We keep hearing the same thing from hospital supply depots and civil protection stores. They wrap a few dozen pallets a day, all sizes, wherever the pallets stand. Someone walks round bent double with a hand reel, then climbs on a box for the top. I want a battery stretch wrapper on wheels that one person pushes round the pallet. These stores buy by tender, so the safety points must be provable, and their own fitter must be able to renew worn parts with hand tools. Price is in the middle of the market. Plan for 150 a year.

It has to wrap loads up to 1.9 m high and start within 100 mm of the floor. People walk at about 1 m/s and a lap takes 8 s. In that time 500 mm film should overlap by half, and slower or faster when they want it. The machine must stretch the film to double its length, and the operator mustn't feel that as drag. Film comes 500 wide on 50 or 76 mm cores, in reels up to 16 kg. Run it on 24 V, with 1.5 hours of full-load running per charge. Expect up to 100 N from each hand. Floors are flat, indoors and dry. It must fit under 2.5 m at all times, stand within 1.1 by 0.7 m, and weigh no more than 150 kg. Finger gaps follow ISO 13854, and whatever comes down must stop if it meets a foot.

We're a small sheet-metal and welding shop with a saw, a mill and a lathe. The lathe only takes short work, we have no grinder for long parts, and there's no money for press tools or injection moulds.

---

**What one lap asks**

1. **Speed and load.** Half overlap of 500 film in 8 s needs 250 / 8 = 31 mm/s of lift. A 16 kg reel plus 35 kg allowed for the carriage and its slider makes 51 kg, or 500 N. It hangs beside its guide.

**Getting the film down to the floor**

2. **The carriage sinks through the deck.** On a 50 mm core the reel's edge lies 68 mm above the carriage's lowest point. Above a deck whose top is at 136 mm, film could start no lower than 204 mm. A carriage beside the 610 mm deck adds its own 176 mm and breaks the 0.7 m limit. So the 8 mm S235 deck has a slot at 45°, open to one side, and the carriage stands at 45° too.

3. **The slot spares fingers.** The tray is 176 mm wide and the slot 238, so each side has 31 mm. The slider can twist by 1 mm over the tube's 40 mm flats, which is 4.3 mm at the tray's corner, 172 mm away. That leaves 26.7 mm for build errors and the 25 mm of ISO 13854.

4. **The slot weakens the nose.** The neck between its round end and the rim is 153 mm wide. A quarter of 140 kg (343 N) on the near front wheel, 286 mm away, gives 98 N m, or 60 MPa. S235 yields at 235.

**Lifting 51 kg with a small motor**

5. **Two mast tubes, 190 mm apart.** The front one guides the carriage, the rear one a counterweight of about 19 kg. One tube with the weight inside would be neater, but 19 kg of 45 mm square steel is 1.2 m long and leaves 0.8 m of travel.

6. **Chain and worm gear.** The chain runs 352 mm from the reel's axis. With all 51 kg taken there, the guides, 328 mm apart, each press with 500 × 352 / 328 = 537 N. At friction 0.2 that costs 215 N. Less the counterweight, the lift needs (51 − 19) × 9.81 + 215 = 529 N. Without it, 715 N.
   - The drive is rated at 600 N: 12 N m on a 13-tooth sprocket of 19.9 mm radius. An 80 W motor at 1800 rpm through 80:1 gives that if the worm is 35 % efficient.
   - Top speed is 46 mm/s, and a dial sets 15 to 45. The worm locks itself, so there is no brake.
   - A 16 × 4 screw would turn at 690 rpm. At 1.7 m long it whips near 500.

7. **Guides that wear and come off.** Split polyethylene plates run on the galvanised tube and, once unscrewed, come off sideways. The 176 N m from the carriage puts 26 MPa into the 50 × 2.5 tube.

**Stretching without pulling**

8. **Two geared rollers at 1 : 2.** A plain brake on the reel would make the operator pull the whole stretching force, about 110 N. Here the rollers stretch the film between them and the operator feels 16 to 36 N.
   - Fast roller: (110 − 16) × 0.025 = 2.35 N m, less half of the 2.3 N m that the film returns through the slow one, is 1.2 N m.
   - The 150 W motor gives 0.45 × 12 / 2 × 0.75 = 2 N m there, at 525 rpm, which is 1.37 m/s.

9. **A door that threads the film.** Film is laid straight across the open bay. Three idlers on the door swing in past the rollers and wrap the slow one by 157° and the fast one by 166°. At friction 0.7, 17 N from the reel's felt brake holds 17 × e^(0.7 × 2.74) = 116 N. That is little more than the 110 needed.

10. **A dancer sets the speed.** Corners of the load pull film in jerks. A 48 mm arm swinging 44° stores about 70 mm, and a Hall sensor on its pivot controls the motor.

11. **One cone for both cores.** It tapers from 90 to 40 mm. The reel's room ends at the door and the shield of the roller bay, so reels go to 170 mm across.

**Stopping, power and cables**

12. **A pressure-sensitive edge under the tray.** It hangs 15 mm below the tray's lips and cuts the downward travel through relays, without the controller. Two stop buttons, the door's interlock and the battery gauge each drop the main contactor.

13. **Batteries.** At their rated loads the motors draw 12.5 A, or 300 W. With 0.5 A allowed for contactor and controls, 1.5 h takes 13 × 1.5 = 19.5 Ah. Lead blocks of 18 Ah miss that, and larger ones need a bigger hood, for which the reel leaves no room. So there are two 12.8 V, 24 Ah lithium iron phosphate blocks in the same 181 × 77 × 167 mm case. They last the 1.5 h until they have lost 18 % of their capacity, and are then renewed as a pair. They need a lithium charger, and their own protection bars charging in frost. They lie low, under a hinged hood.

14. **Cables.** The carriage cable climbs a folded channel and hangs in a cable chain of 75 mm radius. Leads to the lift motor and limit switches run inside the rear tube, the handle's leads inside one post.

15. **Handle.** Two 50 × 2 posts lean back 7.5°. One grip slides up 110 mm. There, 100 N puts 18 MPa into the post's foot.

**Made in a small shop**

- Plates, covers, door and tray: laser-cut and folded. At 150 a year no press tool pays.
- Mast, posts, sleeves and weights: sawn and welded. Mast parts are galvanised, the deck and handle powder-coated.
- Rollers: each short journal is turned and knurled, then pressed into precision tube. Rubber is vulcanised on in a plain bored mould that centres on the bearing seats, so nobody has to turn or grind a 566 mm roller.
- Gears: C45, hobbed and hardened.
- Guide plates are milled; core holders are turned from acetal.
- Bought: castors, both gearmotors, chain, bearings, batteries, switches, relays, safety edge.

**Building and servicing it**

1. Weld and coat the frames. Press bearings on the bench.
2. Bolt castors, stiffeners and mast to the deck.
3. Complete the carriage and slide it down the front tube onto its buffer.
4. Slide the counterweight down the rear tube onto an M10 bolt through the highest hole.
5. Fit head plate, gearmotor and chain, then take the bolt out.
6. Fit handle controls, cables, electrics and hood. Charge each battery by itself with a 14.6 V lithium charger, since they work in series, and connect them last. The machine's own charger gives 29.2 V, for the pair only.
7. Pass a 25 mm pin round the lowered tray with the carriage twisted each way. When it no longer passes in service, renew the guide plates.

**Check against the brief**

- Film from 100 mm to 1.9 m: met. It starts at 84 mm or lower and reaches at least 2150.
- Half overlap at 8 s a lap, adjustable: met, 31 mm/s within 15 to 45.
- Walking pace: met, 1.37 m/s of film.
- Double length: not shown yet. The gearing gives 1 : 2, but the slow roller's margin against slip is 5 % on an assumed friction. Friction and brake force must be measured with the film; if it slips, the reel's brake needs a stronger spring.
- Low drag: 16 to 36 N by the dancer's spring, to be tested.
- Film 500 wide, both cores: met. The rollers' rubber is 566 long, the cone spans 40 to 90 mm, and the upper holder comes down by up to 124.
- 16 kg reels: missed. The lift is sized for them, but 170 mm across holds at most 9.5 kg on a 50 core (π/4 × (170² − 50²) × 500 × 0.92 g/cm³); 16 kg needs 216 mm, or 224 on a 76 core. A wider slot would cut under the hood's corner, 109 mm from the reel's axis. Hood and roller bay must make room for 224 mm, and the slot's end needs a radius of at least 112 + 6 (the tray's lip outside its edge) + 7 (twist) + 25 = 150 mm, plus build errors. The deck may grow 115 mm longer for it; neck, overall width, lift and tipping must be worked out anew.
- ISO 13854: met round the tray only while build errors stay within 1.7 mm, so every machine is checked with the 25 mm pin. Missed for reels over about 150 mm: with the slider twisted, less than 25 mm stays free at the slot's round end, and a full reel has 23 even without twist. Missed on the mast too: the counterweight passes the cable channel at 13 mm and the slider's chain lug at 9. The wider slot end cures the first; on the mast a fixed guard must enclose the counterweight from deck to head plate and keep fingers out from between the tubes. Its gap to the slider has to be worked out. The foot buffer must be screened too, as the slider stops within 9 mm of it.
- Stop on a foot: to be tested for the carriage, as the edge follows the tray and doesn't cover the rim of a full reel. Missed above the deck: the counterweight and the carriage's slider have no edge, and either can come down on a foot that stands there. Tray and edge must reach under the reel's whole rim, and the slider needs its own edge in the same circuit; the guard keeps feet from the counterweight.
- 24 V: met. 1.5 h: met at full load, which takes 19.5 of the batteries' 24 Ah.
- 100 N a hand: met in the posts; tipping with the carriage raised is to be tested, as the light batteries are little ballast. Both hands make 215 N m with one grip raised, so the centre of mass of 124 kg must lie 177 mm inside the lines between the wheels' contact points. That has to be worked out first, for every castor position.
- Under 2.5 m: met, 2275 mm with the carriage down and 2470 with it at the top and the reel holder raised.
- 1.1 × 0.7 m: met, 985 × 610, or 676 wide with the rear castors swung out.
- 150 kg: to be weighed with the changes made. The pieces add up to about 124 kg without film, and guard and longer deck may use up the other 26.
- Flat floor: needed. At the lower limit the edge clears it by 16 mm.
- Renewal with hand tools: met for guides and bought units; the pressed bearings need a puller, and worn rubber a new roller, so rollers and idlers must be supplied as complete spares.
- Provable safety: not shown yet. The edge's evaluator is category 3, but it acts on one down relay, and all stops act on one contactor. The performance level of both circuits must be worked out to ISO 13849-1, and a second relay or contactor added where it falls short.
- Middle price: not costed; the lithium batteries cost more than lead ones. Parts and working hours must be added up for 150 a year before release.

The model that follows doesn't yet have the room for 224 mm reels with its wider slot end, the guard round the counterweight, the screen at the foot buffer, or the edges under the reel's whole rim and the slider. All of them hold up its release.

design.py (build123d, millimetres) builds the pieces and their assembly, and ends with product, the parts list, where each made piece names the folder of its shop programs. Its other words: bodies: what moves as one, the first standing still; joins: how the copies of a body hold; joints: a tree, each at 0 in the pose drawn; stops: copies that meet at the end of a range; couples: gears, screws, belts and cables; rolls: how it runs on the floor; springs: their two ends; cables: drawn only; order: each copy with the way it comes from, and how far; show: about six seconds of the product at work; along: threaded on before the wire is fixed; yearly: how many are made in a year; spec: the ratings, loads, sizes and flows of such a product; drives: what moves each axis; tools: tool points with their payload; unit: two parts of one bought reducer or screw. Part 1 of 4:

FILE: design.py
"""Walk-around pallet stretch wrapper: 24 V chain lift with counterweight, and a powered pre-stretch carriage."""

from math import acos, asin, atan2, cos, degrees, dist, hypot, pi, radians, sin, sqrt, tan

from build123d import *


def polar(r, angle, centre=(0, 0)):
    return (centre[0] + r * cos(radians(angle)), centre[1] + r * sin(radians(angle)))


def heading(a, b):
    return degrees(atan2(b[1] - a[1], b[0] - a[0]))


def corners(x, y, centre=(0, 0)):
    return [(centre[0] + i * x, centre[1] + j * y) for i in (-1, 1) for j in (-1, 1)]


# ---------------------------------------------------------------- sizes
CLEAR = {3: 3.4, 4: 4.5, 5: 5.5, 6: 6.6, 8: 9, 10: 11}  # clearance holes, ISO 273
PITCH = {3: 0.5, 4: 0.7, 5: 0.8, 6: 1, 8: 1.25, 10: 1.5}
SINK = {4: 9, 5: 11.2, 6: 13.5}  # countersinks for ISO 10642
CLINCH = {3: 4.2, 4: 5.4, 5: 6.4}  # holes for self-clinching parts
BREAK = 0.5  # lead-in on turned ends
TIGHT, SLIDING = 0.01, 0.03  # of a bearing's ring: the one that turns is pressed, the one that stands slides
END_FLOAT = 1.5  # the upper bearing of each roller and idler stands so far off its shoulder
RIVET_NUT, RIVET_NUT_L = 6, 10  # M4

# Deck and castors
CASTOR_H, WHEEL_D, WHEEL_W, TRAIL = 128, 100, 32, 30
CASTOR_PLATE_T, CASTOR_HOLES = 4, corners(40, 30)  # 100 x 80 plate, holes 80 x 60
CASTORS = [((-178, -203), 0, 195), ((-178, 263), 0, 180), ((454, -228), 30, 215), ((454, 228), -30, 245)]  # place, plate angle, fork angle
DECK_T = 8
DECK_TOP = CASTOR_H + DECK_T
DECK_REAR, DECK_SIDE, NOSE_X, NOSE_R = -232, -245, 330, 305
REEL, SLOT_R, SKEW = (372, 14), 108, 45  # slot and carriage lie at SKEW through the reel's axis
SHEAR_GAP, CARRIAGE_PLAY = 25, 6  # ISO 13854 for fingers, between the slot's sides and the tray, and room for the slider's twist and the frame's tolerance
SLOT_GAP, SLOT_FLARE = SHEAR_GAP + CARRIAGE_PLAY, 30  # the slot widens from its round end at this angle, so that hood and hinge stay on the plate
STIFFENER_W, STIFFENER_H, STIFFENER_END = 20, 30, 14
NEAR_BOLTS_Y, NEAR_BOLTS_X = -107, (-92, -5)
FAR_BOLTS_Y, FAR_BOLTS_X = 70, (-92, -5, 112)
TROUGH_T, TROUGH_X, TROUGH_Y, TROUGH_DEPTH, TROUGH_LIP, TROUGH_FOOT, TROUGH_SCREWS = 1.5, (-60, 70), (78, 156), 42, 11, 22, [(-35, 168), (45, 168)]
MAST_BOLTS = [(x, NEAR_BOLTS_Y) for x in NEAR_BOLTS_X] + [(x, FAR_BOLTS_Y) for x in FAR_BOLTS_X]

# Mast
TUBE, TUBE_WALL, TUBE_R, TUBE_L, TUBE_X = 50, 2.5, 5, 2005, 95
PLATE_T = 8  # foot, caps, tabs and head plate
FOOT_TOP = DECK_TOP + PLATE_T
HEAD_Z = FOOT_TOP + TUBE_L + PLATE_T
HEAD_TOP = HEAD_Z + PLATE_T
FOOT_OUTLINE = [(-138, -134), (43, -134), (135, -42), (135, 90), (-138, 90)]
CAP_BOLTS, CAP_HOLE, CAP_STEP = [(-13, -13), (13, 13)], 16, 1.5  # the step's weld is dressed to a slope that leads the guides on
PIN_HOLES_D, PIN_HOLES_Y, PIN_HOLES_Z = 10.5, 12, range(325, 1610, 107)  # across the rear tube, beside its cables: an M10 bolt there holds the counterweight while the chain is open
CHANNEL_T, CHANNEL_R, CHANNEL_X, CHANNEL_Y, CHANNEL_LIP, CHANNEL_RETURN = 1.5, 3, (-127, -62), (-131, -78), 20, 14
CHANNEL_SLOT_Y, CHANNEL_SLOT_Z, CHANNEL_SLOT_W = -106, (1630, 2138), 14
TAB_W, TAB_H, TAB_X, TAB_HOLES, TAB_HOLE_Z = 52, 30, -94, (-11, 11), 20
RISER, RISER_D = (-75, -91), 18  # the carriage cable climbs in this corner of the channel
SADDLE_Y, SADDLE_Z, SADDLE_T = -90, 1300, 5  # and is tied to a saddle inside the lip
HEAD_OUTLINE = [(120, -40), (120, 30), (100, 64), (45, 102), (-45, 102), (-100, 64), (-125, 30), (-125, CHANNEL_Y[1]), (-62, CHANNEL_Y[1]), (-62, -40)]

# Lift drive
CHAIN_PITCH, CHAIN_ROLLER, SPROCKET_TEETH, SPROCKET_W, CHAIN_Y = 9.525, 6.35, 13, 5, 10  # ISO 606, 06B-1
CHAIN_X = CHAIN_PITCH / sin(pi / SPROCKET_TEETH) / 2
CHAIN_WAY = (11, 18)  # too narrow for a finger
WORM_Y, WORM_AXIS, WORM_CENTRES, WORM_WIDTH, WORM_FEET = 67, 40, 30, 63, corners(27, 22)  # size 30 worm gearbox
WORM_RATIO, LIFT_RPM = 80, 1800
SPROCKET_Z = HEAD_TOP + WORM_AXIS
SPROCKET_Y = CHAIN_Y - SPROCKET_W / 2
SPROCKET_L = WORM_Y - WORM_WIDTH / 2 - SPROCKET_Y
SHAFT_D, SHAFT_L, COLLAR_D, COLLAR_L, SHAFT_PLAY, END_GAP = 14, 150, 22, 45, 0.03, 0.5
SHAFT_SEAT = SPROCKET_L + WORM_WIDTH - END_GAP
SHAFT_KEY, SHAFT_KEYS_Z = (5, 3, 20), (15, 59)  # DIN 6885: width, depth in the shaft, length
END_THREAD = 12
GUARD_T, GUARD_W, GUARD_H, GUARD_Y, GUARD_DEPTH, GUARD_FOOT, GUARD_SCREWS = 1.5, 56, 70, -16, 52, 22, ((-15, -31), (15, -31))
LIMIT_MAGNET, MAGNET_POCKET, MAGNET_AT = (12, 6), (12.2, 6.2), (-43, -12)  # in a guide plate
LIMIT_SWITCHES = [(way * (TUBE_X + MAGNET_AT[0]), way * MAGNET_AT[1]) for way in (-1, 1)]
LIMIT_L, LIMIT_REACH = 40, (26, 16)  # lower and upper limit, set on their threads to trip 9 before the buffers, which may then give 14
BUFFERS, BUFFER = [(x, -y) for x, y in LIMIT_SWITCHES], (20, 30, 6)  # across, high, thread
FOOT_BUFFER_AT, FOOT_BUFFER = (82, 46), (25, 50, 8)
ANCHOR_D, ANCHOR_THREAD, ANCHOR_NECK, ANCHOR_L, ANCHOR_FLAT, ANCHOR_BLADE, ANCHOR_EYE, ANCHOR_PIN = 10, 27, 3, 44, 8.4, 10, 40, 3.4
LINK_INSIDE, LINK_PLATE, LINK_PIN = 8.66, (8.2, 1), (3.28, 13.5)  # ISO 606, 06B-1 outer link: between its plates, their height and thickness, and its pins

# Slider and counterweight
SLEEVE, SLEEVE_WALL, SLEEVE_R, SLEEVE_L, FLANGE_T, FLANGE_OPENING = 130, 2.5, 6, 308, 5, 76
GUIDE_T, GUIDE_PLAY, GUIDE_SPLIT, GUIDE_SCREWS, GUIDE_HOLE, SLEEVE_COLLAR = 10, 1, 1, corners(48, 28), 8.2, 1  # the play covers the tube's tolerance and its zinc
SLIDER_Z, WEIGHT_Z = 382, 1611  # undersides of the lower flanges
BOX_H = SLEEVE_L + 2 * FLANGE_T
LIFT_RANGE = [FOOT_TOP + FOOT_BUFFER[1] + GUIDE_T - SLIDER_Z, HEAD_Z - BUFFER[1] - GUIDE_T - BOX_H - SLIDER_Z]
PARKING_Z = WEIGHT_Z - LIFT_RANGE[0] - GUIDE_T - 5  # the highest pin hole, for when the carriage stands on its buffer
EAR_W, EAR_REACH = 26, 11
LUG_T, LUG_W, LUG_H, LUG_Z, LUG_THREAD = 30, 120, 255, 9, 18
BAR_T, BAR_W, BAR_H, BAR_Y = 16, 100, 300, 48
MOUNT_T, MOUNT_W, MOUNT_H, MOUNT_Z, GUSSET_T, GUSSET_LEG, GUSSET_TIP = 8, 116, 190, 540, 5, 36, 10
MOUNT_SCREWS, GUSSETS_Z = corners(42, 78), (-56, 51)

# Cable chain and second stop button
LOOP_R, LOOP_X, LOOP_Y, LOOP_Z, LINK_H, LINK_W, LOOP_LINKS = 75, -33, -114, 570, 20, 24, 8
FIXED_END_Z, MOVING_END_Z, END_LINK_L, FIXED_LINK_SCREWS, END_LINK_SCREWS = 1295, 660, 40, (49, 64), (12, 28)
BRACKET_T, BRACKET_Y, BRACKET_DROP = 6, (-205, -20), 60
STOP_BOX, STOP_BOX_Y, STOP_BOX_Z, STOP_BOX_SCREWS = (80, 70, 78), -170, 601, ((-22, 15), (22, 63))

# Carriage, in its own plan: the origin on the reel's axis, x along the slot, y toward the mast
TRAY_T, TRAY_TOP, TRAY_LIP = 3, 228, 28
TRAY_UNDER = TRAY_TOP - TRAY_T
TRAY_OUTLINE = [(-362, -82), (-34, -82), (48, 0), (-46, 94), (-362, 94)]
TRAY_RIB_W, TRAY_RIB_H, TRAY_RIB_L, TRAY_RIB_START, TRAY_RIB_ANGLE = 6, 22, 180, 9, 160  # on edge under the tray, from the reel's axis toward the mast
RAIL_W, RAIL_H, RAIL_BASE, RAIL_WALL, RAIL_MOUTH, RAIL_INSET, RAIL_SCREWS_X, RAIL_NOSE_X = 15, 10, 2, 1.5, 8, 13.5, (-325, -200, -75), -18  # the safety edge's carrier, inside the lips
EDGE_H, EDGE_WALL, EDGE_FOOT, EDGE_BARB = 30, 2, 3.5, 0.8  # it stands 15 below the lips, switches after 3 and gives 18 more
BACK_T, BACK_X, BACK_Y, BACK_FLANGES = 3, (-354, -94), 88, (38, 25)
BRACE_REACH, BRACE_TOE, BRACE_H = 103, 12, 300  # toward the tray the flange beside the reel widens to a brace, behind the motor shield
BACK_FACE = BACK_Y - BACK_T
TIES, TIE_HOLE = [(-334, 300, 6), (-334, 500, 6), (-334, 700, 6), (-230, 425, 6), (-206, 655, 20)], 5  # x, height and half span of each cable tie
SHIELD_T, SHIELD_Y, SHIELD_Z, SHIELD_SCREWS = 1.5, (-17, 82), (233, 809), [(71, z) for z in (261, 521, 781)]
TOP_T, TOP_Z = 6, 846
TOP_OUTLINE = [(-360, -78), (-38, -78), (44, 4), (-52, 100), (-360, 100)]
DOOR_T, DOOR_X, DOOR_Y, DOOR_Z, DOOR_LIP, DOOR_RETURN = 1.5, (-316, -67), -62, (235, 825), 23, 135
LATCH_X, DOOR_HINGE_X, BOLT_BODY, BOLT_L, BOLT_PIN, BOLT_STROKE, BOLT_SCREWS, BOLT_GAP = -283, -98, 12, 56, 6, 8, (39, 51), 1.6
BOLT_Y, PIN_HOLE, DOOR_INSIDE = DOOR_Y - BOLT_BODY / 2, 6.3, DOOR_Y + DOOR_T
DOOR_HINGE = (DOOR_HINGE_X, BOLT_Y)

# Film path. With the door open the film is laid straight across both rollers and the dancer, and passed out behind the exit idler.
# The door's three idlers swing in on lanes about its hinge, between the rollers, and lace it 157 degrees round the slow one and 166 round the fast one.
ROLLER_D, ROLLER_TUBE, ROLLER_WALL, RUBBER_Z, RUBBER_L = 50, 40, 1.5, 241, 566  # the rubber is wider than the film on either core
IDLER_D, IDLER_WALL, CAP_SEAT, CAP_FLANGE, CAP_L, CAP_MOUTH, STUB_D, STUB_SHOULDER = 25, 1.5, 22.5, 2, 12, 13, 10, 2
FIRST_LANE, LANE_GAP, LANE_ANGLES = 37, 2.5, (102, 140, 131, 154, 146)
LANES = [FIRST_LANE + k * ((ROLLER_D + IDLER_D) / 2 + LANE_GAP) for k in range(len(LANE_ANGLES))]
ENTRY_IDLER, SLOW, MIDDLE_IDLER, FAST, LAST_IDLER = (polar(r, angle, DOOR_HINGE) for r, angle in zip(LANES, LANE_ANGLES))
EXIT_IDLER = (-336, 18)
CARRIER_T, CARRIER_Z, CARRIER_X, CARRIER_EDGE, FINGER_W = 4, (DOOR_Z[0], 810), (-300, -84), -50, 16
FINGER_GAP = 5  # door rib and nip guard stand so near the last idler, and close the roller bay toward the dancer
RIB_X, RIB_FOOT, RIB_Z = -298, 16, (240, 809)
NIP_T, NIP_FOOT, NIP_Z, NIP_NOTCH, NIP_SCREWS = 1.5, 22, (242, 808), (7, 19), [(-14, z) for z in (262, 516, 770)]
DOOR_STOP, DOOR_STOP_SPACER = (-230, CARRIER_EDGE + 4.25), 6
INTERLOCK_ANGLE, INTERLOCK, INTERLOCK_SCREWS = 115, (30, 60, 17), [(15, -16), (15, -32)]  # on the middle idler's lane
TONGUE_T, TONGUE_W, TONGUE_X, TONGUE_SCREWS = 2, 12, (-25, 16), [(-10, 0), (-20, 0)]  # from the switch's mouth
INTERLOCK_PLACE = Location((*polar(LANES[2], INTERLOCK_ANGLE, DOOR_HINGE), 0), (0, 0, INTERLOCK_ANGLE - 90))

# Film drive: motor, slow roller, idler gear, fast roller. Both rollers turn one way, at 1 : 2 for 100 % pre-stretch
GEAR_DECK_T, GEAR_DECK_Z, GEAR_DECK_FLANGE, GEAR_DECK_SCREWS = 4, 817, 30, range(-310, -117, 48)
GEAR_DECK_TOP, GEAR_DECK_SCREW_Z = GEAR_DECK_Z + GEAR_DECK_T, GEAR_DECK_Z - 17
GEAR_FENCE = [(-322, BACK_FACE), (-322, 44), (-286, 26), (-263, -30), (-240, -58), (-138, -58), (-90, -10), (-90, 61)]
GEAR_DECK_OUTLINE = [*GEAR_FENCE, (-102, 61), (-102, BACK_FACE)]
STANDOFFS, STANDOFF_L, STANDOFF_THREAD = [(-304, 60), (-232, -41), (-112, -10), (-236, 64)], TOP_Z - GEAR_DECK_TOP, 12
MODULE, SMALL_TEETH, LARGE_TEETH, IDLER_TEETH, BACKLASH = 1.5, 22, 44, 36, 0.12
GEAR_Z, GEAR_BORE, GEAR_HUB_D, GEAR_HUB_L, GEAR_W, GEAR_KEY, KEYWAY_TOP, KEYWAY_R = 824, 12, 24, 4, 12, (4, 2.5, 12), 8, 0.5  # DIN 6885
GEAR_TOP, GEAR_KEY_Z = GEAR_Z + GEAR_HUB_L + GEAR_W, GEAR_Z + 7.5
MOTOR_ANGLE = 67
MOTOR = polar(MODULE * LARGE_TEETH, MOTOR_ANGLE, SLOW)
TO_SLOW, TO_FAST, ROLLER_SPAN = MODULE * (IDLER_TEETH + LARGE_TEETH) / 2, MODULE * (IDLER_TEETH + SMALL_TEETH) / 2, dist(SLOW, FAST)
IDLER_GEAR = polar(TO_SLOW, heading(SLOW, FAST) - degrees(acos((TO_SLOW ** 2 + ROLLER_SPAN ** 2 - TO_FAST ** 2) / (2 * TO_SLOW * ROLLER_SPAN))), SLOW)
STUD_D, STUD_SEAT = 20, GEAR_Z + GEAR_HUB_L - GEAR_DECK_TOP
FILM_RATIO, FILM_RPM, MOTOR_PILOT, MOTOR_SCREWS = 12, 3150, 32, [polar(20, 45 + 90 * k) for k in range(4)]  # 52 mm planetary head
BIG_BEARING, SMALL_BEARING = (15, 35, 11, 21.4), (8, 16, 5, 10.6)  # 6202 and 688: bore, outside, width, inner ring
HOUSING_D, HOUSING_FLANGE, HOUSING_SPIGOT, HOUSING_L, HOUSING_MOUTH, HOUSING_LIP = 60, 5, 40, 15, 30, 2
HOUSING_SCREWS = [polar(25.5, 30 + 120 * k) for k in range(3)]
HOUSING_Z = (TRAY_UNDER - HOUSING_FLANGE, GEAR_DECK_TOP + HOUSING_FLANGE)
PLUG_L, PLUG_TIGHT, JOURNAL_FLANGE, JOURNAL_COLLAR, JOURNAL_VENT = 20, 0.08, 2, 20, 5  # the plugs are knurled too, which takes up the tolerance of the tube's bore
ROLLER_Z, ROLLER_L = RUBBER_Z + JOURNAL_FLANGE, RUBBER_L - 2 * JOURNAL_FLANGE
ROLLER_TOP = ROLLER_Z + ROLLER_L

# Dancer: it stores 70 mm of film. Its arms have only short pivots, so that the door's idlers pass between them; a bar inside the film's loop ties them together.
PIVOT, PIVOT_D, PIVOT_L, ARM_L, ARM_W, ARM_T, ARM_ANGLE, DANCER_SWING = (-274, -36), 10, 17, 48, 20, 4, 191, 44
DANCER = polar(ARM_L, ARM_ANGLE, PIVOT)
TIE_BAR, TAIL_L, TAIL_W, TAIL_ANGLE = (46, -20), 26, 16, -3  # the bar's place on the arm
BUSH_D, BUSH_FLANGE_D, BUSH_FLANGE, BUSH_PLAY, DANCER_FLOAT = 14, 20, 1.5, 0.2, 1.5  # pressing in takes up half of the play
LOWER_ARM_Z, UPPER_ARM_Z = TRAY_TOP + BUSH_FLANGE, TOP_Z - BUSH_FLANGE - DANCER_FLOAT - ARM_T
PIVOTS_Z = (LOWER_ARM_Z + ARM_T - PIVOT_L, TOP_Z + TOP_T - PIVOT_L)
IDLER_SPANS = {"dancer": (LOWER_ARM_Z + ARM_T, UPPER_ARM_Z), "exit": (TRAY_TOP, TOP_Z), **dict.fromkeys(("entry", "middle", "last"), (CARRIER_Z[0] + CARRIER_T, CARRIER_Z[1]))}
TAIL = polar(TAIL_L, TAIL_ANGLE, PIVOT)
SPRING_Z, SPRING_D, SPRING_WIRE, SPRING_COILS, SPRING_FREE, SPRING_L = 209, 18, 2.5, 28, 99, 114  # both lengths inside the hooks: 57 to 131 N, for 16 to 36 N in the film
SPRING_POST_D, SPRING_POST_L, SPRING_NECK, SPRING_NECK_Z, POST_THREAD, STOP_SLOT = 10, 24, 6, (14, 22), 10, 14
SPRING_ANGLE = TAIL_ANGLE + 90 - DANCER_SWING / 2
SPRING_POST = polar(SPRING_L - SPRING_NECK, SPRING_ANGLE, TAIL)
MAGNET, SENSOR_SCREWS, SENSOR_H, SENSOR_EAR = (6, 3), [(0, -15), (0, 15)], 16, 3

# Reel. A spring in the upper holder presses it on a felt ring, which holds the film back with 17 N or more.
HOLDER_D, HOLDER_FLANGE, HOLDER_NOSE, HOLDER_L, CORE_D = 90, 4, 40, 24, 50  # one cone centres 50 and 76 mm cores; reels to 170 across
HOLDER_POCKET, HOLDER_POCKETS, HOLDER_DROP, HOLDER_RISE = 22, (11, 5), 2.5, 2  # depths for the spring and the end washer, and the upper holder's float
HOLDER_SEAT = HOLDER_FLANGE + (HOLDER_L - HOLDER_FLANGE) * (HOLDER_D - CORE_D) / (HOLDER_D - HOLDER_NOSE)
DOOR_SWING = 180 + degrees(atan2(-BOLT_Y, -DOOR_HINGE_X) - asin((HOLDER_D - BOLT_BODY) / 2 / hypot(DOOR_HINGE_X, BOLT_Y)))  # until it lies on the core holder
DRAG_T, DRAG_D, DRAG_HOLE = 5, 84, 50
REEL_D, REEL_W, REEL_Z = 80, 550, TRAY_TOP + DRAG_T + HOLDER_SEAT
UPPER_HOLDER_Z = REEL_Z + REEL_W + HOLDER_SEAT
SPINDLE_D, SPINDLE_PLAY, SHIM_T = 10, 0.2, 1
SPINDLE_L = DRAG_T + HOLDER_L - HOLDER_POCKETS[1] + END_GAP
BRAKE_D, BRAKE_WIRE, BRAKE_COILS, BRAKE_FREE, BRAKE_L = 16, 1.6, 3, 22.5, 13  # 70 N
BRAKE_Z = UPPER_HOLDER_Z - HOLDER_POCKETS[0] + SHIM_T
ROD_D, CLIP_D, CLIP_T, ROD_CLIP_Z = 12, 9, 1.1, BRAKE_Z + BRAKE_L + SHIM_T
CLIP_GROOVE, CLIP_GROOVE_W = 8.95, 1.2  # DIN 6799 size 9 asks for 9 h11 and 1.15 +0.08; both hold after plating
ROD_Z, ROD_L, ROD_THREAD, BALL_D = UPPER_HOLDER_Z - HOLDER_L + HOLDER_POCKETS[1] - HOLDER_DROP, 223, 12, 25
ROD_STROKE = TOP_Z - ROD_CLIP_Z - CLIP_T  # raised, it leaves 557 between the holders, so a full reel goes in upright
BOSS_D, BOSS_H, BOSS_SCREWS, THUMB_Z = 32, 36, [(0, -12), (0, 12)], 24
GLAND, DIAL, DIAL_SCREWS, DIAL_AXIS = (-184, 64), (-332, 68), [(-9, 0), (9, 0)], 13

# Drive boards
BOARD_L, BOARD_W, BOARD_T, BOARD_HOLES = 100, 80, 1.6, corners(45, 35)
FILM_BOARD, FILM_TERMINALS = (-180, 345), (-206, 690)  # along the back plate, and height
FILM_TERMINAL_SCREWS = [(-27, 0), (27, 0)]
COVER_T, COVER_W, COVER_L, COVER_H, COVER_FOOT = 1, 88, 116, 36, 18
LIFT_BOARD, BOARD_LIFT, PLUG_REACH = (252, 212), 10, 12
SOCKETS = {"supply": (-16, -1), "motor": (14, -1), "inputs": (-14, 1), "analogue": (22, 1)}  # place along the board, and which long edge

# Handle, in its own frame: z along the posts
HANDLE_X, LEAN, POST, POST_WALL, POST_R, POST_Y, POST_L = -201, 7.5, 50, 2, 4, 92, 925
POST_GAP, POST_OUT = 2 * POST_Y - POST, POST_Y + POST / 2
CROSS_H, FOOT_BAR_Z, HANDLE_TOP_T, HANDLE_TOP_SCREWS = 30, 35, 2, (-52, 10)
LIFT_BUTTON_Y, SPEED_DIAL_Y, RESET_BUTTON_Y, SMALL_BUTTON, LARGE_BUTTON = -POST_Y, 48, -22, 16, 22  # IEC 60947-5-1 panel holes; the lift switch lies under the thumb at the fixed grip
SMALL_DEVICES_Y, DIAL_TURN, DIAL_TICKS = (LIFT_BUTTON_Y, SPEED_DIAL_Y, RESET_BUTTON_Y), 270, 7
GRIP_Z, GRIP_TUBE, GRIP_WALL, GRIP_TUBE_L, GRIP_D, GRIP_L = 893, 25, 2, 135, 32, 125
SLIDE_W, SLIDE_T, SLIDE_Z, SLIDE_SLOT, GRIP_TRAVEL, LEVER_Z, GUIDE_PIN_Z = 40, 6, (663, 913), 8.4, 110, 825, 795
NUT_BAR_W, NUT_BAR_L, NUT_BAR_Z, PLUG_WELDS, PLUG_WELD_D = 40, 60, (LEVER_Z + GUIDE_PIN_Z) / 2, (-12, 12), 8
PANEL_T, PANEL_Z, PANEL_DEPTH, PANEL_RETURN = 1.5, (280, 415), 40, 18
PANEL_SCREWS = [(y, z) for y in (-50, 50) for z in (PANEL_Z[0] + 11, PANEL_Z[1] - 11)]
CHARGE_SOCKET, ISOLATOR, GAUGE = ((y, 355) for y in (-42, 0, 42))
POST_CABLE_HOLE, POST_CABLE_Z = 20, (305, POST_L - CROSS_H / 2)
CLIP_W, CLIP_Z, CLIP_SCREWS, CLIP_STEP, FILM_CLIP_T, CLIP_PRELOAD = 28, (320, 420), (330, 346), 7, 0.8, 5

# Battery hood and what it covers
HOOD_T, HOOD_X, HOOD_Y, HOOD_H, HOOD_R = 1.2, (-177, 348), (120, 298), 205, 6
HINGES_Y, HINGE_W, HINGE_T, HINGE_LEAF, HINGE_SCREWS_Y, HINGE_DECK_SCREW, HINGE_HOOD_SCREW = (163, 255), 66, 8, 6, (-22, 22), 22, 32
VENT_W, VENT_L, VENT_Z, VENTS_Y = 5, 44, 184, (-54, 0, 54)  # high in the rear face, for the heat of batteries and drive board
PULL, PULL_Z, HOOD_MIDDLE = (90, 30, 18), 150, sum(HOOD_Y) / 2  # a recessed pull below them
KNUCKLES = 5
HINGE_AXIS = (HOOD_X[1] + HINGE_T, DECK_TOP + HINGE_T)
HOOD_FOLD = (HINGE_T + HOOD_R + HOOD_T, HOOD_H - HINGE_T - HOOD_R - HOOD_T)  # its centre, from the hinge
HOOD_SWING = 90 + degrees(atan2(*HOOD_FOLD) + asin((HINGE_T - HOOD_R - HOOD_T) / hypot(*HOOD_FOLD)))  # until that fold lies on the deck, well past centre
BATTERY, BATTERY_X, BATTERIES_Y, CLAMP_RODS, CLAMP_ROD_L = (181, 77, 167), -30, 209, (-103, 103), 210  # 12.8 V 24 Ah lithium iron phosphate blocks
BATTERY_TRAY_T, BATTERY_PLAY, BATTERY_TRAY_LIP, CLAMP_L, CLAMP_W, CLAMP_T = 1.5, 4, 18, 222, 30, 4
LINING_T, LINING_H = 5, 12  # sponge tape inside the tray's lips takes up the batteries' tolerance
FUSE, CONTACTOR, TERMINALS, FUSE_BLOCK, RELAYS, EVALUATOR = (106, 256), (114, 168), (149, 256), (324, 166), (186, 252), (324, 252)
FUSE_SCREWS, CONTACTOR_SCREWS, TERMINAL_SCREWS, BLOCK_SCREWS, RELAY_SCREWS, EVALUATOR_SCREWS = ([(0, -y), (0, y)] for y in (29, 33, 32, 34, 36, 36))
RELAYS_H, EVALUATOR_H = 45, 70
HOOD_WAYS, WAY_D = [(165, 146), (165, 186)], 28  # cable ways through the deck

MOUNT_X = (TUBE_X - REEL[0]) * cos(radians(SKEW)) - REEL[1] * sin(radians(SKEW))  # the front tube, seen from the carriage
MOUNT_REACH = (REEL[0] - TUBE_X) * sin(radians(SKEW)) - REEL[1] * cos(radians(SKEW)) - BACK_Y - MOUNT_T
DECK_SCREWS = [(c[0] + x, c[1] + y) for c, holes in ((FUSE, FUSE_SCREWS), (CONTACTOR, CONTACTOR_SCREWS), (TERMINALS, TERMINAL_SCREWS), (FUSE_BLOCK, BLOCK_SCREWS),
                                                    (RELAYS, RELAY_SCREWS), (EVALUATOR, EVALUATOR_SCREWS)) for x, y in holes]
CASTOR_BOLTS = [polar(hypot(x, y), degrees(atan2(y, x)) + turn, at) for at, turn, _ in CASTORS for x, y in CASTOR_HOLES]
HINGE_YS = [y + dy for y in HINGES_Y for dy in HINGE_SCREWS_Y]

# ---------------------------------------------------------------- features
BASE = (Align.CENTER, Align.CENTER, Align.MIN)
CUT = Mode.SUBTRACT
PX, NX, PY, NY, UP, DOWN = (1, 0, 0), (-1, 0, 0), (0, 1, 0), (0, -1, 0), (0, 0, 1), (0, 0, -1)


def on(at, up=UP, x=None):
    """A place whose z axis points along up."""
    return Location(Plane(origin=at, z_dir=up, x_dir=x))


def outline(points, r=0):
    with BuildSketch() as s:
        Polygon(*points, align=None)
        if r:
            fillet(s.vertices(), r)
    return s.sketch


def rectangle(w, h, r=0, wall=0):
    with BuildSketch() as s:
        RectangleRounded(w, h, r) if r else Rectangle(w, h)
        if wall:
            RectangleRounded(w - 2 * wall, h - 2 * wall, r - wall, mode=CUT)
    return s.sketch


def slot(a, b, w):
    with BuildSketch() as s:
        SlotCenterPoint(((a[0] + b[0]) / 2, (a[1] + b[1]) / 2), b, w)
    return s.sketch


def hexagon(af):
    with BuildSketch() as s:
        RegularPolygon(af / 2, 6, major_radius=False)
    return s.sketch


def prism(sketch, z0, z1, plane=Plane.XY, mode=Mode.ADD):
    extrude(plane.offset(z0) * sketch, amount=z1 - z0, dir=plane.z_dir, mode=mode)


def block(x, y, z, mode=Mode.ADD):
    with Locations((sum(x) / 2, sum(y) / 2, sum(z) / 2)):
        Box(x[1] - x[0], y[1] - y[0], z[1] - z[0], mode=mode)


def peg(at, along, d, length, mode=Mode.ADD):
    with Locations(on(at, along)):
        Cylinder(d / 2, length, align=BASE, mode=mode)


def bore(at, along, d, depth):
    peg(at, along, d, depth, CUT)


def holes(points, d, depth, z=0):
    with Locations(*[(x, y, z) for x, y in points]):
        Cylinder(d / 2, depth, align=BASE, mode=CUT)


def countersunk(points, m, t, up=UP):
    with Locations(*[on((x, y, t if up == UP else 0), up) for x, y in points]):
        CounterSinkHole(CLEAR[m] / 2, SINK[m] / 2, t, 90)


def core_depth(m, depth):
    return depth + 3 * PITCH[m]


def blind_thread(at, along, m, depth):
    """A tapped hole, with the tap drill's run-out and point."""
    core, deep = round(m - PITCH[m], 1), core_depth(m, depth)
    turned([(0, 0), (m, 0), (m, depth), (core, depth), (core, deep), (0, deep + 0.3 * core)], on(at, along), CUT)


def turned(profile, place=Location(), mode=Mode.ADD):
    """Revolves (diameter, z) points about z."""
    add(place * Solid.revolve((Plane.XZ * outline([(d / 2, z) for d, z in profile])).face(), 360, Axis.Z), mode=mode)


def solid_of(outside, inside=None):
    turned(outside + (inside[::-1] if inside else [(0, outside[-1][1]), (0, outside[0][1])]))


def shifted(points, by, closed=False):
    """A polyline moved to its left; by is one distance, or one for each side."""
    sides = list(zip(points, points[1:] + points[:1] * closed))
    lines = []
    for (a, b), s in zip(sides, by if isinstance(by, list) else [by] * len(sides)):
        way = (Vector(*b) - Vector(*a)).normalized()
        lines.append((Vector(*a) + Vector(-way.Y, way.X) * s, way, Vector(*b) + Vector(-way.Y, way.X) * s))
    meet = [p + u * ((q - p).cross(v).Z / u.cross(v).Z) for (p, u, _), (q, v, _) in zip(lines[-1:] * closed + lines, lines[not closed:])]
    return [(p.X, p.Y) for p in (meet if closed else [lines[0][0], *meet, lines[-1][2]])]


def folded(points, t, r):
    """The section of a folded sheet: points follow one face, and the metal lies to their left."""
    other = shifted(points, t)
    with BuildSketch() as s:
        Polygon(*points, *other[::-1], align=None)
        for a, b, c, twin in zip(points, points[1:], points[2:], other[1:]):
            left = (Vector(*b) - Vector(*a)).cross(Vector(*c) - Vector(*b)).Z > 0
            for corner, radius in ((b, r + t * left), (twin, r + t * (not left))):
                fillet(s.vertices().sort_by_distance((*corner, 0))[0], radius)
    return s.sketch


def lip(a, b, t, r, height, up=True, wings=(0, 0)):
    """A square flange on the edge a to b of a plate (z = 0 to t) that lies to its left; wings close the corners."""
    way = Vector(*b) - Vector(*a)
    plane = Plane((*a, 0), x_dir=(way.Y, -way.X, 0), z_dir=-way)
    z = (lambda v: v) if up else (lambda v: t - v)
    with BuildSketch() as bend:
        with Locations((0, z(r + t))):
            Circle(r + t)
            Circle(r, mode=CUT)
        with Locations(((r + t) / 2, z((r + t) / 2))):
            Rectangle(r + t, r + t, mode=Mode.INTERSECT)
    prism(bend.sketch, -way.length, 0, plane)
    prism(outline([(r, z(r + t)), (r + t, z(r + t)), (r + t, z(height)), (r, z(height))]), -way.length - wings[1], wings[0], plane)


def pan(points, t, r, height, sides, up=True):
    """A plate with flanges on the sides named, relieved where two meet; points are its outside, counter-clockwise."""
    n = len(points)
    flat = shifted(points, [(r + t) * (k in sides) for k in range(n)], closed=True)
    prism(outline(flat), 0, t)

    def corner(k):
        if k % n not in sides or (k - 1) % n not in sides:
            return 0, 0
        a, b, c = (Vector(*points[i % n]) for i in (k - 1, k, k + 1))
        return 0.7 * t, 0.7 * t + r * tan(radians((b - a).get_angle(c - b)) / 2) - 0.3

    for k in sides:
        a, b = Vector(*flat[k]), Vector(*flat[(k + 1) % n])
        way, (reliefs, wings) = (b - a).normalized(), zip(corner(k), corner(k + 1))
        lip(tuple(a + way * reliefs[0])[:2], tuple(b - way * reliefs[1])[:2], t, r, height, up, wings)


def tube(d, wall, length):
    with BuildPart() as p:
        Cylinder(d / 2, length, align=BASE)
        Cylinder(d / 2 - wall, length, align=BASE, mode=CUT)
    return p.part


def keyseat(d, z, key):
    w, depth, length = key
    prism(slot((0, z - (length - w) / 2), (0, z + (length - w) / 2), w), d / 2 - depth, d, Plane.YZ, CUT)


def around(centre, points):
    return [(centre[0] + x, centre[1] + y) for x, y in points]


# ---------------------------------------------------------------- deck and mast
def in_slot(x, y):
    """A point of the carriage's plan, on the deck."""
    return polar(x, SKEW, polar(y, SKEW + 90, REEL))


def make_deck():
    (tray_end, tray_front), (_, tray_back) = TRAY_OUTLINE[0], TRAY_OUTLINE[-1]
    sides, flare = (tray_back + SLOT_GAP, tray_front - SLOT_GAP), radians(SLOT_FLARE)
    back, front = (polar(SLOT_R, SKEW + way * (90 - SLOT_FLARE), REEL) for way in (1, -1))
    back_knee, front_knee = (in_slot((SLOT_R - abs(y) * cos(flare)) / sin(flare), y) for y in sides)
    rear_knee = in_slot(tray_end - SLOT_GAP, sides[0])
    mouth, tip = ((x + (side - y) / tan(radians(SKEW)), side) for (x, y), side in ((in_slot(0, SLOT_R), DECK_SIDE), (front_knee, -NOSE_R)))
    with BuildPart() as p:
        with BuildSketch() as s:
            with BuildLine():
                Polyline((NOSE_X, NOSE_R), (DECK_REAR, NOSE_R), (DECK_REAR, DECK_SIDE), mouth, rear_knee, back_knee, back)
                ThreePointArc(back, polar(SLOT_R, SKEW, REEL), front)
                Polyline(front, front_knee, tip, (NOSE_X, -NOSE_R))
                ThreePointArc((NOSE_X, -NOSE_R), (NOSE_X + NOSE_R, 0), (NOSE_X, NOSE_R))
            make_face()
            fillet([s.vertices().sort_by_distance((*c, 0))[0] for c in (rear_knee, back_knee, front_knee)], SLOT_R)
            fillet([s.vertices().sort_by_distance((*c, 0))[0] for c in (tip, mouth, (DECK_REAR, NOSE_R), (DECK_REAR, DECK_SIDE))], 3)
        extrude(amount=DECK_T)
        holes(CASTOR_BOLTS, 8, DECK_T)
        holes(MAST_BOLTS, CLEAR[10], DECK_T)
        holes([(HINGE_AXIS[0] + HINGE_DECK_SCREW, y) for y in HINGE_YS], 5, DECK_T)
        holes(HOOD_WAYS + [(HANDLE_X, POST_Y), (-TUBE_X, 0)], WAY_D, DECK_T)
        holes([RISER, (HANDLE_X, -POST_Y)], RISER_D, DECK_T)
        holes([(BATTERY_X + x, BATTERIES_Y) for x in CLAMP_RODS], CLEAR[6], DECK_T)
        holes(DECK_SCREWS + TROUGH_SCREWS, 4, DECK_T)
        holes(around(LIFT_BOARD, BOARD_HOLES), 3, DECK_T)
    return p.part


def stiffener(bolts):
    with BuildPart() as p:
        block((bolts[0] - STIFFENER_END, bolts[-1] + 2 * STIFFENER_END), (-STIFFENER_W / 2, STIFFENER_W / 2), (0, STIFFENER_H))
        holes([(x, 0) for x in bolts], 10, STIFFENER_H)
    return p.part


def make_near_stiffener():
    return stiffener(NEAR_BOLTS_X)


def make_far_stiffener():
    return stiffener(FAR_BOLTS_X)


def make_cable_trough():
    """Carries the cables under the deck"""
    (y0, y1), t = TROUGH_Y, TROUGH_T
    with BuildPart() as p:
        prism(folded([(y1 + TROUGH_FOOT, 0), (y1, 0), (y1, -TROUGH_DEPTH), (y0, -TROUGH_DEPTH), (y0, TROUGH_LIP - TROUGH_DEPTH)], t, t), *TROUGH_X, Plane.YZ)
        holes(TROUGH_SCREWS, CLEAR[4], t, -t)
    return p.part


def make_mast_foot():
    with BuildPart() as p:
        prism(outline(FOOT_OUTLINE, 6), 0, PLATE_T)
        holes(MAST_BOLTS, CLEAR[10], PLATE_T)
        holes([(-TUBE_X, 0), (TUBE_X, 0)], WAY_D, PLATE_T)  # cable way and zinc drains
        holes([RISER], RISER_D, PLATE_T)
        holes([FOOT_BUFFER_AT], FOOT_BUFFER[2], PLATE_T)
    return p.part


def make_mast_tube():
    with BuildPart() as p:
        prism(rectangle(TUBE, TUBE, TUBE_R, TUBE_WALL), 0, TUBE_L)
    return p.part


def make_rear_tube():
    with BuildPart() as p:
        add(make_mast_tube())
        for z in (*PIN_HOLES_Z, PARKING_Z):
            bore((-TUBE / 2, PIN_HOLES_Y, z - FOOT_TOP), PX, PIN_HOLES_D, TUBE)
    return p.part


def make_tube_cap():
    with BuildPart() as p:
        prism(rectangle(TUBE - 2 * CAP_STEP, TUBE - 2 * CAP_STEP, TUBE_R - CAP_STEP), 0, PLATE_T)
        holes(CAP_BOLTS, 8, PLATE_T)
        holes([(0, 0)], CAP_HOLE, PLATE_T)  # cable way and vent
    return p.part


def make_channel_tab():
    with BuildPart() as p:
        block((-TAB_W / 2, TAB_W / 2), (0, TAB_H), (0, PLATE_T))
        holes([(x, TAB_HOLE_Z) for x in TAB_HOLES], 6, PLATE_T)
    return p.part


CHANNEL_SCREWS = [(TAB_X + x, z) for z in (FOOT_TOP + TAB_HOLE_Z, HEAD_Z - TAB_HOLE_Z) for x in TAB_HOLES]


def make_cable_channel():
    (x0, x1), (y0, y1) = CHANNEL_X, CHANNEL_Y
    with BuildPart() as p:
        prism(folded([(x1, y1 - CHANNEL_LIP), (x1, y1), (x0, y1), (x0, y0), (x0 + CHANNEL_RETURN, y0)], CHANNEL_T, CHANNEL_R), 0, TUBE_L)
        ends = [(CHANNEL_SLOT_Y, z - FOOT_TOP + way * CHANNEL_SLOT_W / 2) for z, way in zip(CHANNEL_SLOT_Z, (1, -1))]
        prism(slot(*ends, CHANNEL_SLOT_W), x0, x0 + CHANNEL_T, Plane.YZ, CUT)
        for x, z in CHANNEL_SCREWS:
            bore((x, y1, z - FOOT_TOP), NY, CLEAR[6], CHANNEL_T)
        for z in FIXED_LINK_SCREWS:
            bore((x0, LOOP_Y, FIXED_END_Z + z - FOOT_TOP), PX, CLEAR[4], CHANNEL_T)
        bore((x1, SADDLE_Y, SADDLE_Z - FOOT_TOP), NX, CLEAR[4], CHANNEL_T)
    return p.part


def make_head_plate():
    with BuildPart() as p:
        prism(outline(HEAD_OUTLINE, 4), 0, PLATE_T)
        for x in (-CHAIN_X, CHAIN_X):
            prism(Pos(x, CHAIN_Y) * rectangle(*CHAIN_WAY, 2), 0, PLATE_T, mode=CUT)
        holes(around((-TUBE_X, 0), CAP_BOLTS) + around((TUBE_X, 0), CAP_BOLTS), CLEAR[8], PLATE_T)
        holes([(-TUBE_X, 0)], CAP_HOLE, PLATE_T)
        holes(around((0, WORM_Y), WORM_FEET), CLEAR[6], PLATE_T)
        holes(GUARD_SCREWS, 5, PLATE_T)
        holes(LIMIT_SWITCHES, 12, PLATE_T)
        holes(BUFFERS, BUFFER[2], PLATE_T)
    return p.part


def make_chain_guard():
    """Lies on its front face: y is up on the machine, z points at the gearbox."""
    t, w = GUARD_T, GUARD_W / 2
    with BuildPart() as p:
        pan([(-w, 2 * t), (w, 2 * t), (w, GUARD_H), (-w, GUARD_H)], t, t, GUARD_DEPTH, (1, 2, 3))
        lip((-w + 2 * t, 2 * t), (w - 2 * t, 2 * t), t, t, GUARD_FOOT, up=False)
        for x, y in GUARD_SCREWS:
            bore((x, 0, y - GUARD_Y), PY, CLEAR[5], t)
    return p.part


SHAFT_FIT = SHAFT_D - SHAFT_PLAY
LIFT_SHAFT = [(SHAFT_FIT - 2 * BREAK, 0), (SHAFT_FIT, BREAK), (SHAFT_FIT, SHAFT_SEAT), (COLLAR_D, SHAFT_SEAT), (COLLAR_D, SHAFT_SEAT + COLLAR_L),
              (SHAFT_D, SHAFT_SEAT + COLLAR_L), (SHAFT_D, SHAFT_L - BREAK), (SHAFT_D - 2 * BREAK, SHAFT_L)]


def make_lift_shaft():
    with BuildPart() as p:
        solid_of(LIFT_SHAFT)
        blind_thread((0, 0, 0), UP, 5, END_THREAD)
        for z in SHAFT_KEYS_Z:
            keyseat(SHAFT_D, z, SHAFT_KEY)
    return p.part


ANCHOR = [(6.4, 0), (8, 0.8), (8, ANCHOR_THREAD), (6.2, ANCHOR_THREAD), (6.2, ANCHOR_THREAD + ANCHOR_NECK), (ANCHOR_D, ANCHOR_THREAD + ANCHOR_NECK), (ANCHOR_D, ANCHOR_L)]


def make_chain_anchor():
    """Its blade takes the connecting link of an 06B-1 chain."""
    with BuildPart() as p:
        solid_of(ANCHOR)
        for y in ((ANCHOR_FLAT / 2, ANCHOR_D), (-ANCHOR_D, -ANCHOR_FLAT / 2)):
            block((-ANCHOR_D, ANCHOR_D), y, (ANCHOR_L - ANCHOR_BLADE, ANCHOR_L), CUT)
        bore((0, -ANCHOR_D / 2, ANCHOR_EYE), PY, ANCHOR_PIN, ANCHOR_D)
    return p.part


# ---------------------------------------------------------------- slider and counterweight
def make_sleeve():
    with BuildPart() as p:
        prism(rectangle(SLEEVE, SLEEVE, SLEEVE_R, SLEEVE_WALL), 0, SLEEVE_L)
    return p.part


def sleeve_flange(ear):
    with BuildPart() as p:
        prism(rectangle(SLEEVE, SLEEVE, SLEEVE_R), 0, FLANGE_T)
        if ear:
            x = CHAIN_X - TUBE_X
            prism(Pos(x + EAR_REACH, CHAIN_Y) * rectangle(4 * EAR_REACH, EAR_W, 5), 0, FLANGE_T)
            holes([(x, CHAIN_Y)], CLEAR[8], FLANGE_T)
        prism(rectangle(FLANGE_OPENING, FLANGE_OPENING, 8), 0, FLANGE_T, mode=CUT)
        holes(GUIDE_SCREWS, 5, FLANGE_T)
    return p.part


def make_sleeve_flange():
    return sleeve_flange(False)


def make_anchor_flange():
    return sleeve_flange(True)


GUIDE_BORE, GUIDE_CORNER = TUBE + GUIDE_PLAY, 4.5


def make_guide_plate():
    """Two go round a tube, so that a worn one comes off sideways."""
    with BuildPart() as p:
        prism(rectangle(SLEEVE, SLEEVE, SLEEVE_R), 0, GUIDE_T)
        prism(rectangle(GUIDE_BORE, GUIDE_BORE, GUIDE_CORNER), 0, GUIDE_T, mode=CUT)
        holes(GUIDE_SCREWS, GUIDE_HOLE, GUIDE_T)
        split(bisect_by=Plane.XZ.offset(GUIDE_SPLIT / 2))
        holes([MAGNET_AT], *MAGNET_POCKET)
    return p.part


LUG_X = SLEEVE / 2 + LUG_T / 2 - TUBE_X


def make_weight_lug():
    with BuildPart() as p:
        Box(LUG_T, LUG_W, LUG_H, align=BASE)
        blind_thread((-CHAIN_X - LUG_X, CHAIN_Y, LUG_H), DOWN, 8, LUG_THREAD)
    return p.part


def make_weight_bar():
    with BuildPart() as p:
        Box(BAR_W, BAR_T, BAR_H, align=BASE)
    return p.part


def make_mount_plate():
    with BuildPart() as p:
        prism(rectangle(MOUNT_W, MOUNT_H, 5), 0, MOUNT_T)
        holes(MOUNT_SCREWS, 8, MOUNT_T)
    return p.part


def make_gusset():
    """Fills the wedge between sleeve and mount plate"""
    with BuildPart() as p:
        prism(outline([(-GUSSET_LEG, 0), (-GUSSET_LEG, -GUSSET_LEG), (-GUSSET_TIP, -GUSSET_TIP), (-GUSSET_TIP, 0)]), 0, GUSSET_T)
    return p.part


def make_cable_bracket():
    """x is the machine's y; y = 0 lies at the moving end of the cable chain."""
    (y0, y1), step = BRACKET_Y, STOP_BOX_Y + STOP_BOX[1] / 2
    with BuildPart() as p:
        prism(outline([(y0, -BRACKET_DROP), (step, -BRACKET_DROP), (step, 0), (y1, 0), (y1, END_LINK_L - FLANGE_T), (y0, END_LINK_L - FLANGE_T)], 4), 0, BRACKET_T)
        holes([(LOOP_Y, z) for z in END_LINK_SCREWS], CLEAR[4], BRACKET_T)
        holes(around((STOP_BOX_Y, STOP_BOX_Z - MOVING_END_Z), STOP_BOX_SCREWS), CLEAR[4], BRACKET_T)
    return p.part


# ---------------------------------------------------------------- carriage
BOLT_HOLES = [(LATCH_X, BOLT_Y), DOOR_HINGE]
CABLE_HOLE, TRAY_CABLE, GEAR_DECK_CABLE = 14, (-236, 62), 16
RAIL_LINE = shifted(TRAY_OUTLINE, RAIL_INSET, closed=True)

RAIL_SCREWS = [(x, RAIL_LINE[k][1]) for k in (0, -1) for x in RAIL_SCREWS_X] + [(RAIL_NOSE_X, way * (RAIL_LINE[2][0] - RAIL_NOSE_X)) for way in (-1, 1)] + [(RAIL_LINE[0][0], 0)]


def at_interlock(points):
    return [tuple((INTERLOCK_PLACE * Pos(x, y)).position)[:2] for x, y in points]


def make_tray():
    t = TRAY_T
    spare = 2 * degrees(asin((STOP_SLOT - SPRING_POST_D) / 4 / TAIL_L))
    with BuildPart() as p:
        pan(TRAY_OUTLINE, t, t, TRAY_LIP, range(len(TRAY_OUTLINE)), up=False)
        holes(BOLT_HOLES, PIN_HOLE, t)
        holes([EXIT_IDLER, SPRING_POST], CLEAR[4], t)
        holes([(0, 0)], CLEAR[5], t)
        # Seats of the rollers, the dancer and its stop slot
        holes([FAST, SLOW], HOUSING_SPIGOT + 0.2, t)
        holes(around(FAST, HOUSING_SCREWS) + around(SLOW, HOUSING_SCREWS), CLEAR[4], t)
        holes([PIVOT], BUSH_D, t)
        holes(around(PIVOT, SENSOR_SCREWS), 3, t)
        holes(at_interlock(INTERLOCK_SCREWS) + RAIL_SCREWS, 4, t)
        holes([DOOR_STOP], 5, t)
        holes([TRAY_CABLE], CABLE_HOLE, t)
        with BuildSketch():
            SlotArc(CenterArc(PIVOT, TAIL_L, TAIL_ANGLE - DANCER_SWING + spare, DANCER_SWING - 2 * spare, mode=Mode.PRIVATE), STOP_SLOT)
        extrude(amount=t, mode=CUT)
    return p.part


def make_tray_rib():
    """Carries the reel's seat, across the foot of the back plate's brace"""
    with BuildPart() as p:
        block((0, TRAY_RIB_L), (-TRAY_RIB_W / 2, TRAY_RIB_W / 2), (0, TRAY_RIB_H))
    return p.part


FILM_BOARD_HOLES = around(FILM_BOARD, BOARD_HOLES)
COVER_SCREWS = [(FILM_BOARD[0] + way * (COVER_L + COVER_FOOT) / 2, FILM_BOARD[1]) for way in (-1, 1)]
NIP_GUARD_SCREWS = around((LAST_IDLER[0], 0), NIP_SCREWS)


def make_back_plate():
    (x0, x1), t, h = BACK_X, BACK_T, TOP_Z - TRAY_TOP
    toe, flange = BACK_Y - BRACE_REACH, BACK_Y - BACK_FLANGES[1]
    with BuildPart() as p:
        prism(folded([(x1, toe), (x1, BACK_Y), (x0, BACK_Y), (x0, BACK_Y - BACK_FLANGES[0])], t, t), 0, h)
        prism(outline([(toe, BRACE_TOE), (flange, BRACE_H), (flange, h), (toe, h)]), x1 - t, x1, Plane.YZ, CUT)
        # Fixings
        for points, d in ((around((MOUNT_X, MOUNT_Z), MOUNT_SCREWS), CLEAR[8]), ([(x, GEAR_DECK_SCREW_Z) for x in GEAR_DECK_SCREWS], CLEAR[4]),
                          (FILM_BOARD_HOLES + COVER_SCREWS + NIP_GUARD_SCREWS + around(FILM_TERMINALS, FILM_TERMINAL_SCREWS), 3), ([(x + way * half, z) for x, z, half in TIES for way in (-1, 1)], TIE_HOLE)):
            for x, z in points:
                bore((x, BACK_Y, z - TRAY_TOP), NY, d, t)
        for y, z in SHIELD_SCREWS:
            bore((x1, y, z - TRAY_TOP), NX, 3, t)
    return p.part


def make_motor_shield():
    """Closes the roller bay toward the reel, as far as the entry idler; x is the carriage's y."""
    (y0, y1), (z0, z1) = SHIELD_Y, SHIELD_Z
    with BuildPart() as p:
        prism(outline([(y0, z0), (y1, z0), (y1, z1), (y0, z1)], 4), 0, SHIELD_T)
        holes(SHIELD_SCREWS, CLEAR[3], SHIELD_T)
    return p.part


def make_nip_guard():
    """Stands on the back plate behind the last idler, notched for the gear deck; y = 0 lies on that plate"""
    reach, (depth, drop) = BACK_FACE - LAST_IDLER[1] - IDLER_D / 2 - FINGER_GAP, NIP_NOTCH
    with BuildPart() as p:
        prism(folded([(0, -reach), (0, 0), (-NIP_FOOT, 0)], NIP_T, NIP_T), *NIP_Z)
        block((-NIP_FOOT, 0), (-depth, 0), (NIP_Z[1] - drop, NIP_Z[1]), CUT)
        for x, z in NIP_SCREWS:
            bore((x, 0, z), NY, CLEAR[3], NIP_T)
    return p.part


def make_gear_deck():
    """Carries the upper roller bearings, the idler gear and the film motor"""
    t = GEAR_DECK_T
    with BuildPart() as p:
        pan(GEAR_DECK_OUTLINE, t, t, GEAR_DECK_FLANGE, [len(GEAR_DECK_OUTLINE) - 1], up=False)
        holes([FAST, SLOW], HOUSING_SPIGOT + 0.2, t)
        holes([(at[0] + x, at[1] - y) for at in (FAST, SLOW) for x, y in HOUSING_SCREWS], CLEAR[4], t)
        holes([MOTOR], MOTOR_PILOT + 0.2, t)
        holes(around(MOTOR, MOTOR_SCREWS), CLEAR[4], t)
        holes([IDLER_GEAR], STUD_PILOT[0] + 0.1, t)
        holes(STANDOFFS, CLEAR[6], t)
        holes([GLAND], GEAR_DECK_CABLE, t)
        for x in GEAR_DECK_SCREWS:
            bore((x, BACK_FACE, GEAR_DECK_SCREW_Z - GEAR_DECK_Z), NY, 4, t)
    return p.part


def make_gear_guard():
    """Fences the gears between gear deck and top plate"""
    (x, y), *path = shifted(GEAR_FENCE, 1)
    with BuildPart() as p:
        prism(folded([(x, y - 2 * GEAR_DECK_T), *path], GUARD_T, GUARD_T), 0, TOP_Z - GEAR_DECK_TOP - 2)
    return p.part


def make_top_plate():
    t = TOP_T
    with BuildPart() as p:
        prism(outline(TOP_OUTLINE, 14), 0, t)
        countersunk(STANDOFFS, 6, t)
        countersunk([EXIT_IDLER], 4, t)
        countersunk(BOSS_SCREWS, 4, t, DOWN)
        holes([(0, 0)], ROD_D + 0.5, t)
        holes(BOLT_HOLES, PIN_HOLE, t)
        holes([PIVOT], BUSH_D, t)
        holes([GLAND], 16, t)
        holes(around(DIAL, DIAL_SCREWS), CLEAR[4], t)
        holes([DIAL], 6.5, t)
    return p.part


def make_roller_tube():
    return tube(ROLLER_TUBE, ROLLER_WALL, ROLLER_L)


def make_roller_sleeve():
    """Vulcanised on the finished core. It runs true without grinding, since its seamless mould centres on the two bearing seats"""
    return tube(ROLLER_D, (ROLLER_D - ROLLER_TUBE) / 2, RUBBER_L)


PLUG_D, GEAR_FIT = ROLLER_TUBE - 2 * ROLLER_WALL + PLUG_TIGHT, GEAR_BORE - SHAFT_PLAY


def journal_profile(shoulder, seat):
    """From the plug to the end of the bearing's seat"""
    d = BIG_BEARING[0] + TIGHT
    return [(PLUG_D - 2 * BREAK, -PLUG_L), (PLUG_D, BREAK - PLUG_L), (PLUG_D, 0), (ROLLER_TUBE, 0), (ROLLER_TUBE, JOURNAL_FLANGE), (JOURNAL_COLLAR, JOURNAL_FLANGE), (JOURNAL_COLLAR, shoulder),
            (d, shoulder), (d, seat - BREAK), (d - 2 * BREAK, seat)]


JOURNAL_SEAT, DRIVE_SEAT, JOURNAL_L = ROLLER_Z - HOUSING_Z[0] - HOUSING_LIP, GEAR_Z - ROLLER_TOP, GEAR_TOP - END_GAP - ROLLER_TOP
JOURNAL = journal_profile(JOURNAL_SEAT - BIG_BEARING[2], JOURNAL_SEAT)
DRIVE_JOURNAL = journal_profile(HOUSING_Z[1] - HOUSING_LIP - END_FLOAT - BIG_BEARING[2] - ROLLER_TOP, DRIVE_SEAT) + [(GEAR_FIT, DRIVE_SEAT), (GEAR_FIT, JOURNAL_L - BREAK), (GEAR_FIT - 2 * BREAK, JOURNAL_L)]
JOURNAL_KEY_Z = GEAR_KEY_Z - ROLLER_TOP


def make_lower_journal():
    with BuildPart() as p:
        solid_of(JOURNAL)
        bore((0, 0, -PLUG_L), UP, JOURNAL_VENT, PLUG_L + JOURNAL_SEAT)
    return p.part


def make_drive_journal():
    with BuildPart() as p:
        solid_of(DRIVE_JOURNAL)
        blind_thread((0, 0, JOURNAL_L), DOWN, 4, END_THREAD)
        keyseat(GEAR_BORE, JOURNAL_KEY_Z, GEAR_KEY)
    return p.part


HOUSING = [(HOUSING_D, 0), (HOUSING_D, HOUSING_FLANGE), (HOUSING_SPIGOT, HOUSING_FLANGE), (HOUSING_SPIGOT, HOUSING_L - BREAK), (HOUSING_SPIGOT - 2 * BREAK, HOUSING_L)]
HOUSING_FIT = BIG_BEARING[1] + SLIDING
HOUSING_BORE = [(HOUSING_MOUTH, 0), (HOUSING_MOUTH, HOUSING_LIP), (HOUSING_FIT, HOUSING_LIP), (HOUSING_FIT, HOUSING_L - BREAK), (HOUSING_FIT + 2 * BREAK, HOUSING_L)]


def make_bearing_housing():
    with BuildPart() as p:
        solid_of(HOUSING, HOUSING_BORE)
        holes(HOUSING_SCREWS, 4, HOUSING_FLANGE)
    return p.part


GEAR_HUB = [(GEAR_HUB_D, 0), (GEAR_HUB_D, GEAR_HUB_L - 1), (GEAR_HUB_D + 2, GEAR_HUB_L)]
GEAR_BORE_PROFILE = [(GEAR_BORE + 2 * BREAK, 0), (GEAR_BORE, BREAK), (GEAR_BORE, GEAR_HUB_L + GEAR_W)]


def spur_teeth(teeth, z):
    """An involute spur wheel that stands on z"""
    pitch, pressure = MODULE * teeth / 2, radians(20)
    base, tip, root = pitch * cos(pressure), pitch + MODULE, pitch - 1.25 * MODULE
    involute = lambda a: tan(a) - a
    half = lambda r: degrees((pi * MODULE / 2 - BACKLASH) / (2 * pitch) + involute(pressure) - involute(acos(min(base / r, 1))))
    radii = [root + (tip - root) * k / 5 for k in range(6)]
    with BuildSketch() as s:
        with BuildLine():
            for k in range(teeth):
                at = 360 * k / teeth
                rise, fall = ([polar(r, at + way * half(r)) for r in radii] for way in (-1, 1))
                Spline(*rise)
                ThreePointArc(rise[-1], polar(tip, at), fall[-1])
                Spline(*fall)
                ThreePointArc(fall[0], polar(root, at + 180 / teeth), polar(root, at + 360 / teeth - half(root)))
        make_face()
    prism(s.sketch, z, z + GEAR_W)


def gear(teeth):
    with BuildPart() as p:
        spur_teeth(teeth, GEAR_HUB_L)
        solid_of(GEAR_HUB)
        turned([(0, 0), *GEAR_BORE_PROFILE, (0, GEAR_HUB_L + GEAR_W)], mode=CUT)
        prism(Pos(KEYWAY_TOP / 2, 0) * rectangle(KEYWAY_TOP, GEAR_KEY[0], KEYWAY_R), 0, GEAR_HUB_L + GEAR_W, mode=CUT)
    return p.part


def make_small_gear():
    return gear(SMALL_TEETH)


def make_large_gear():
    """One turns the slow roller, the other sits on the motor."""
    return gear(LARGE_TEETH)
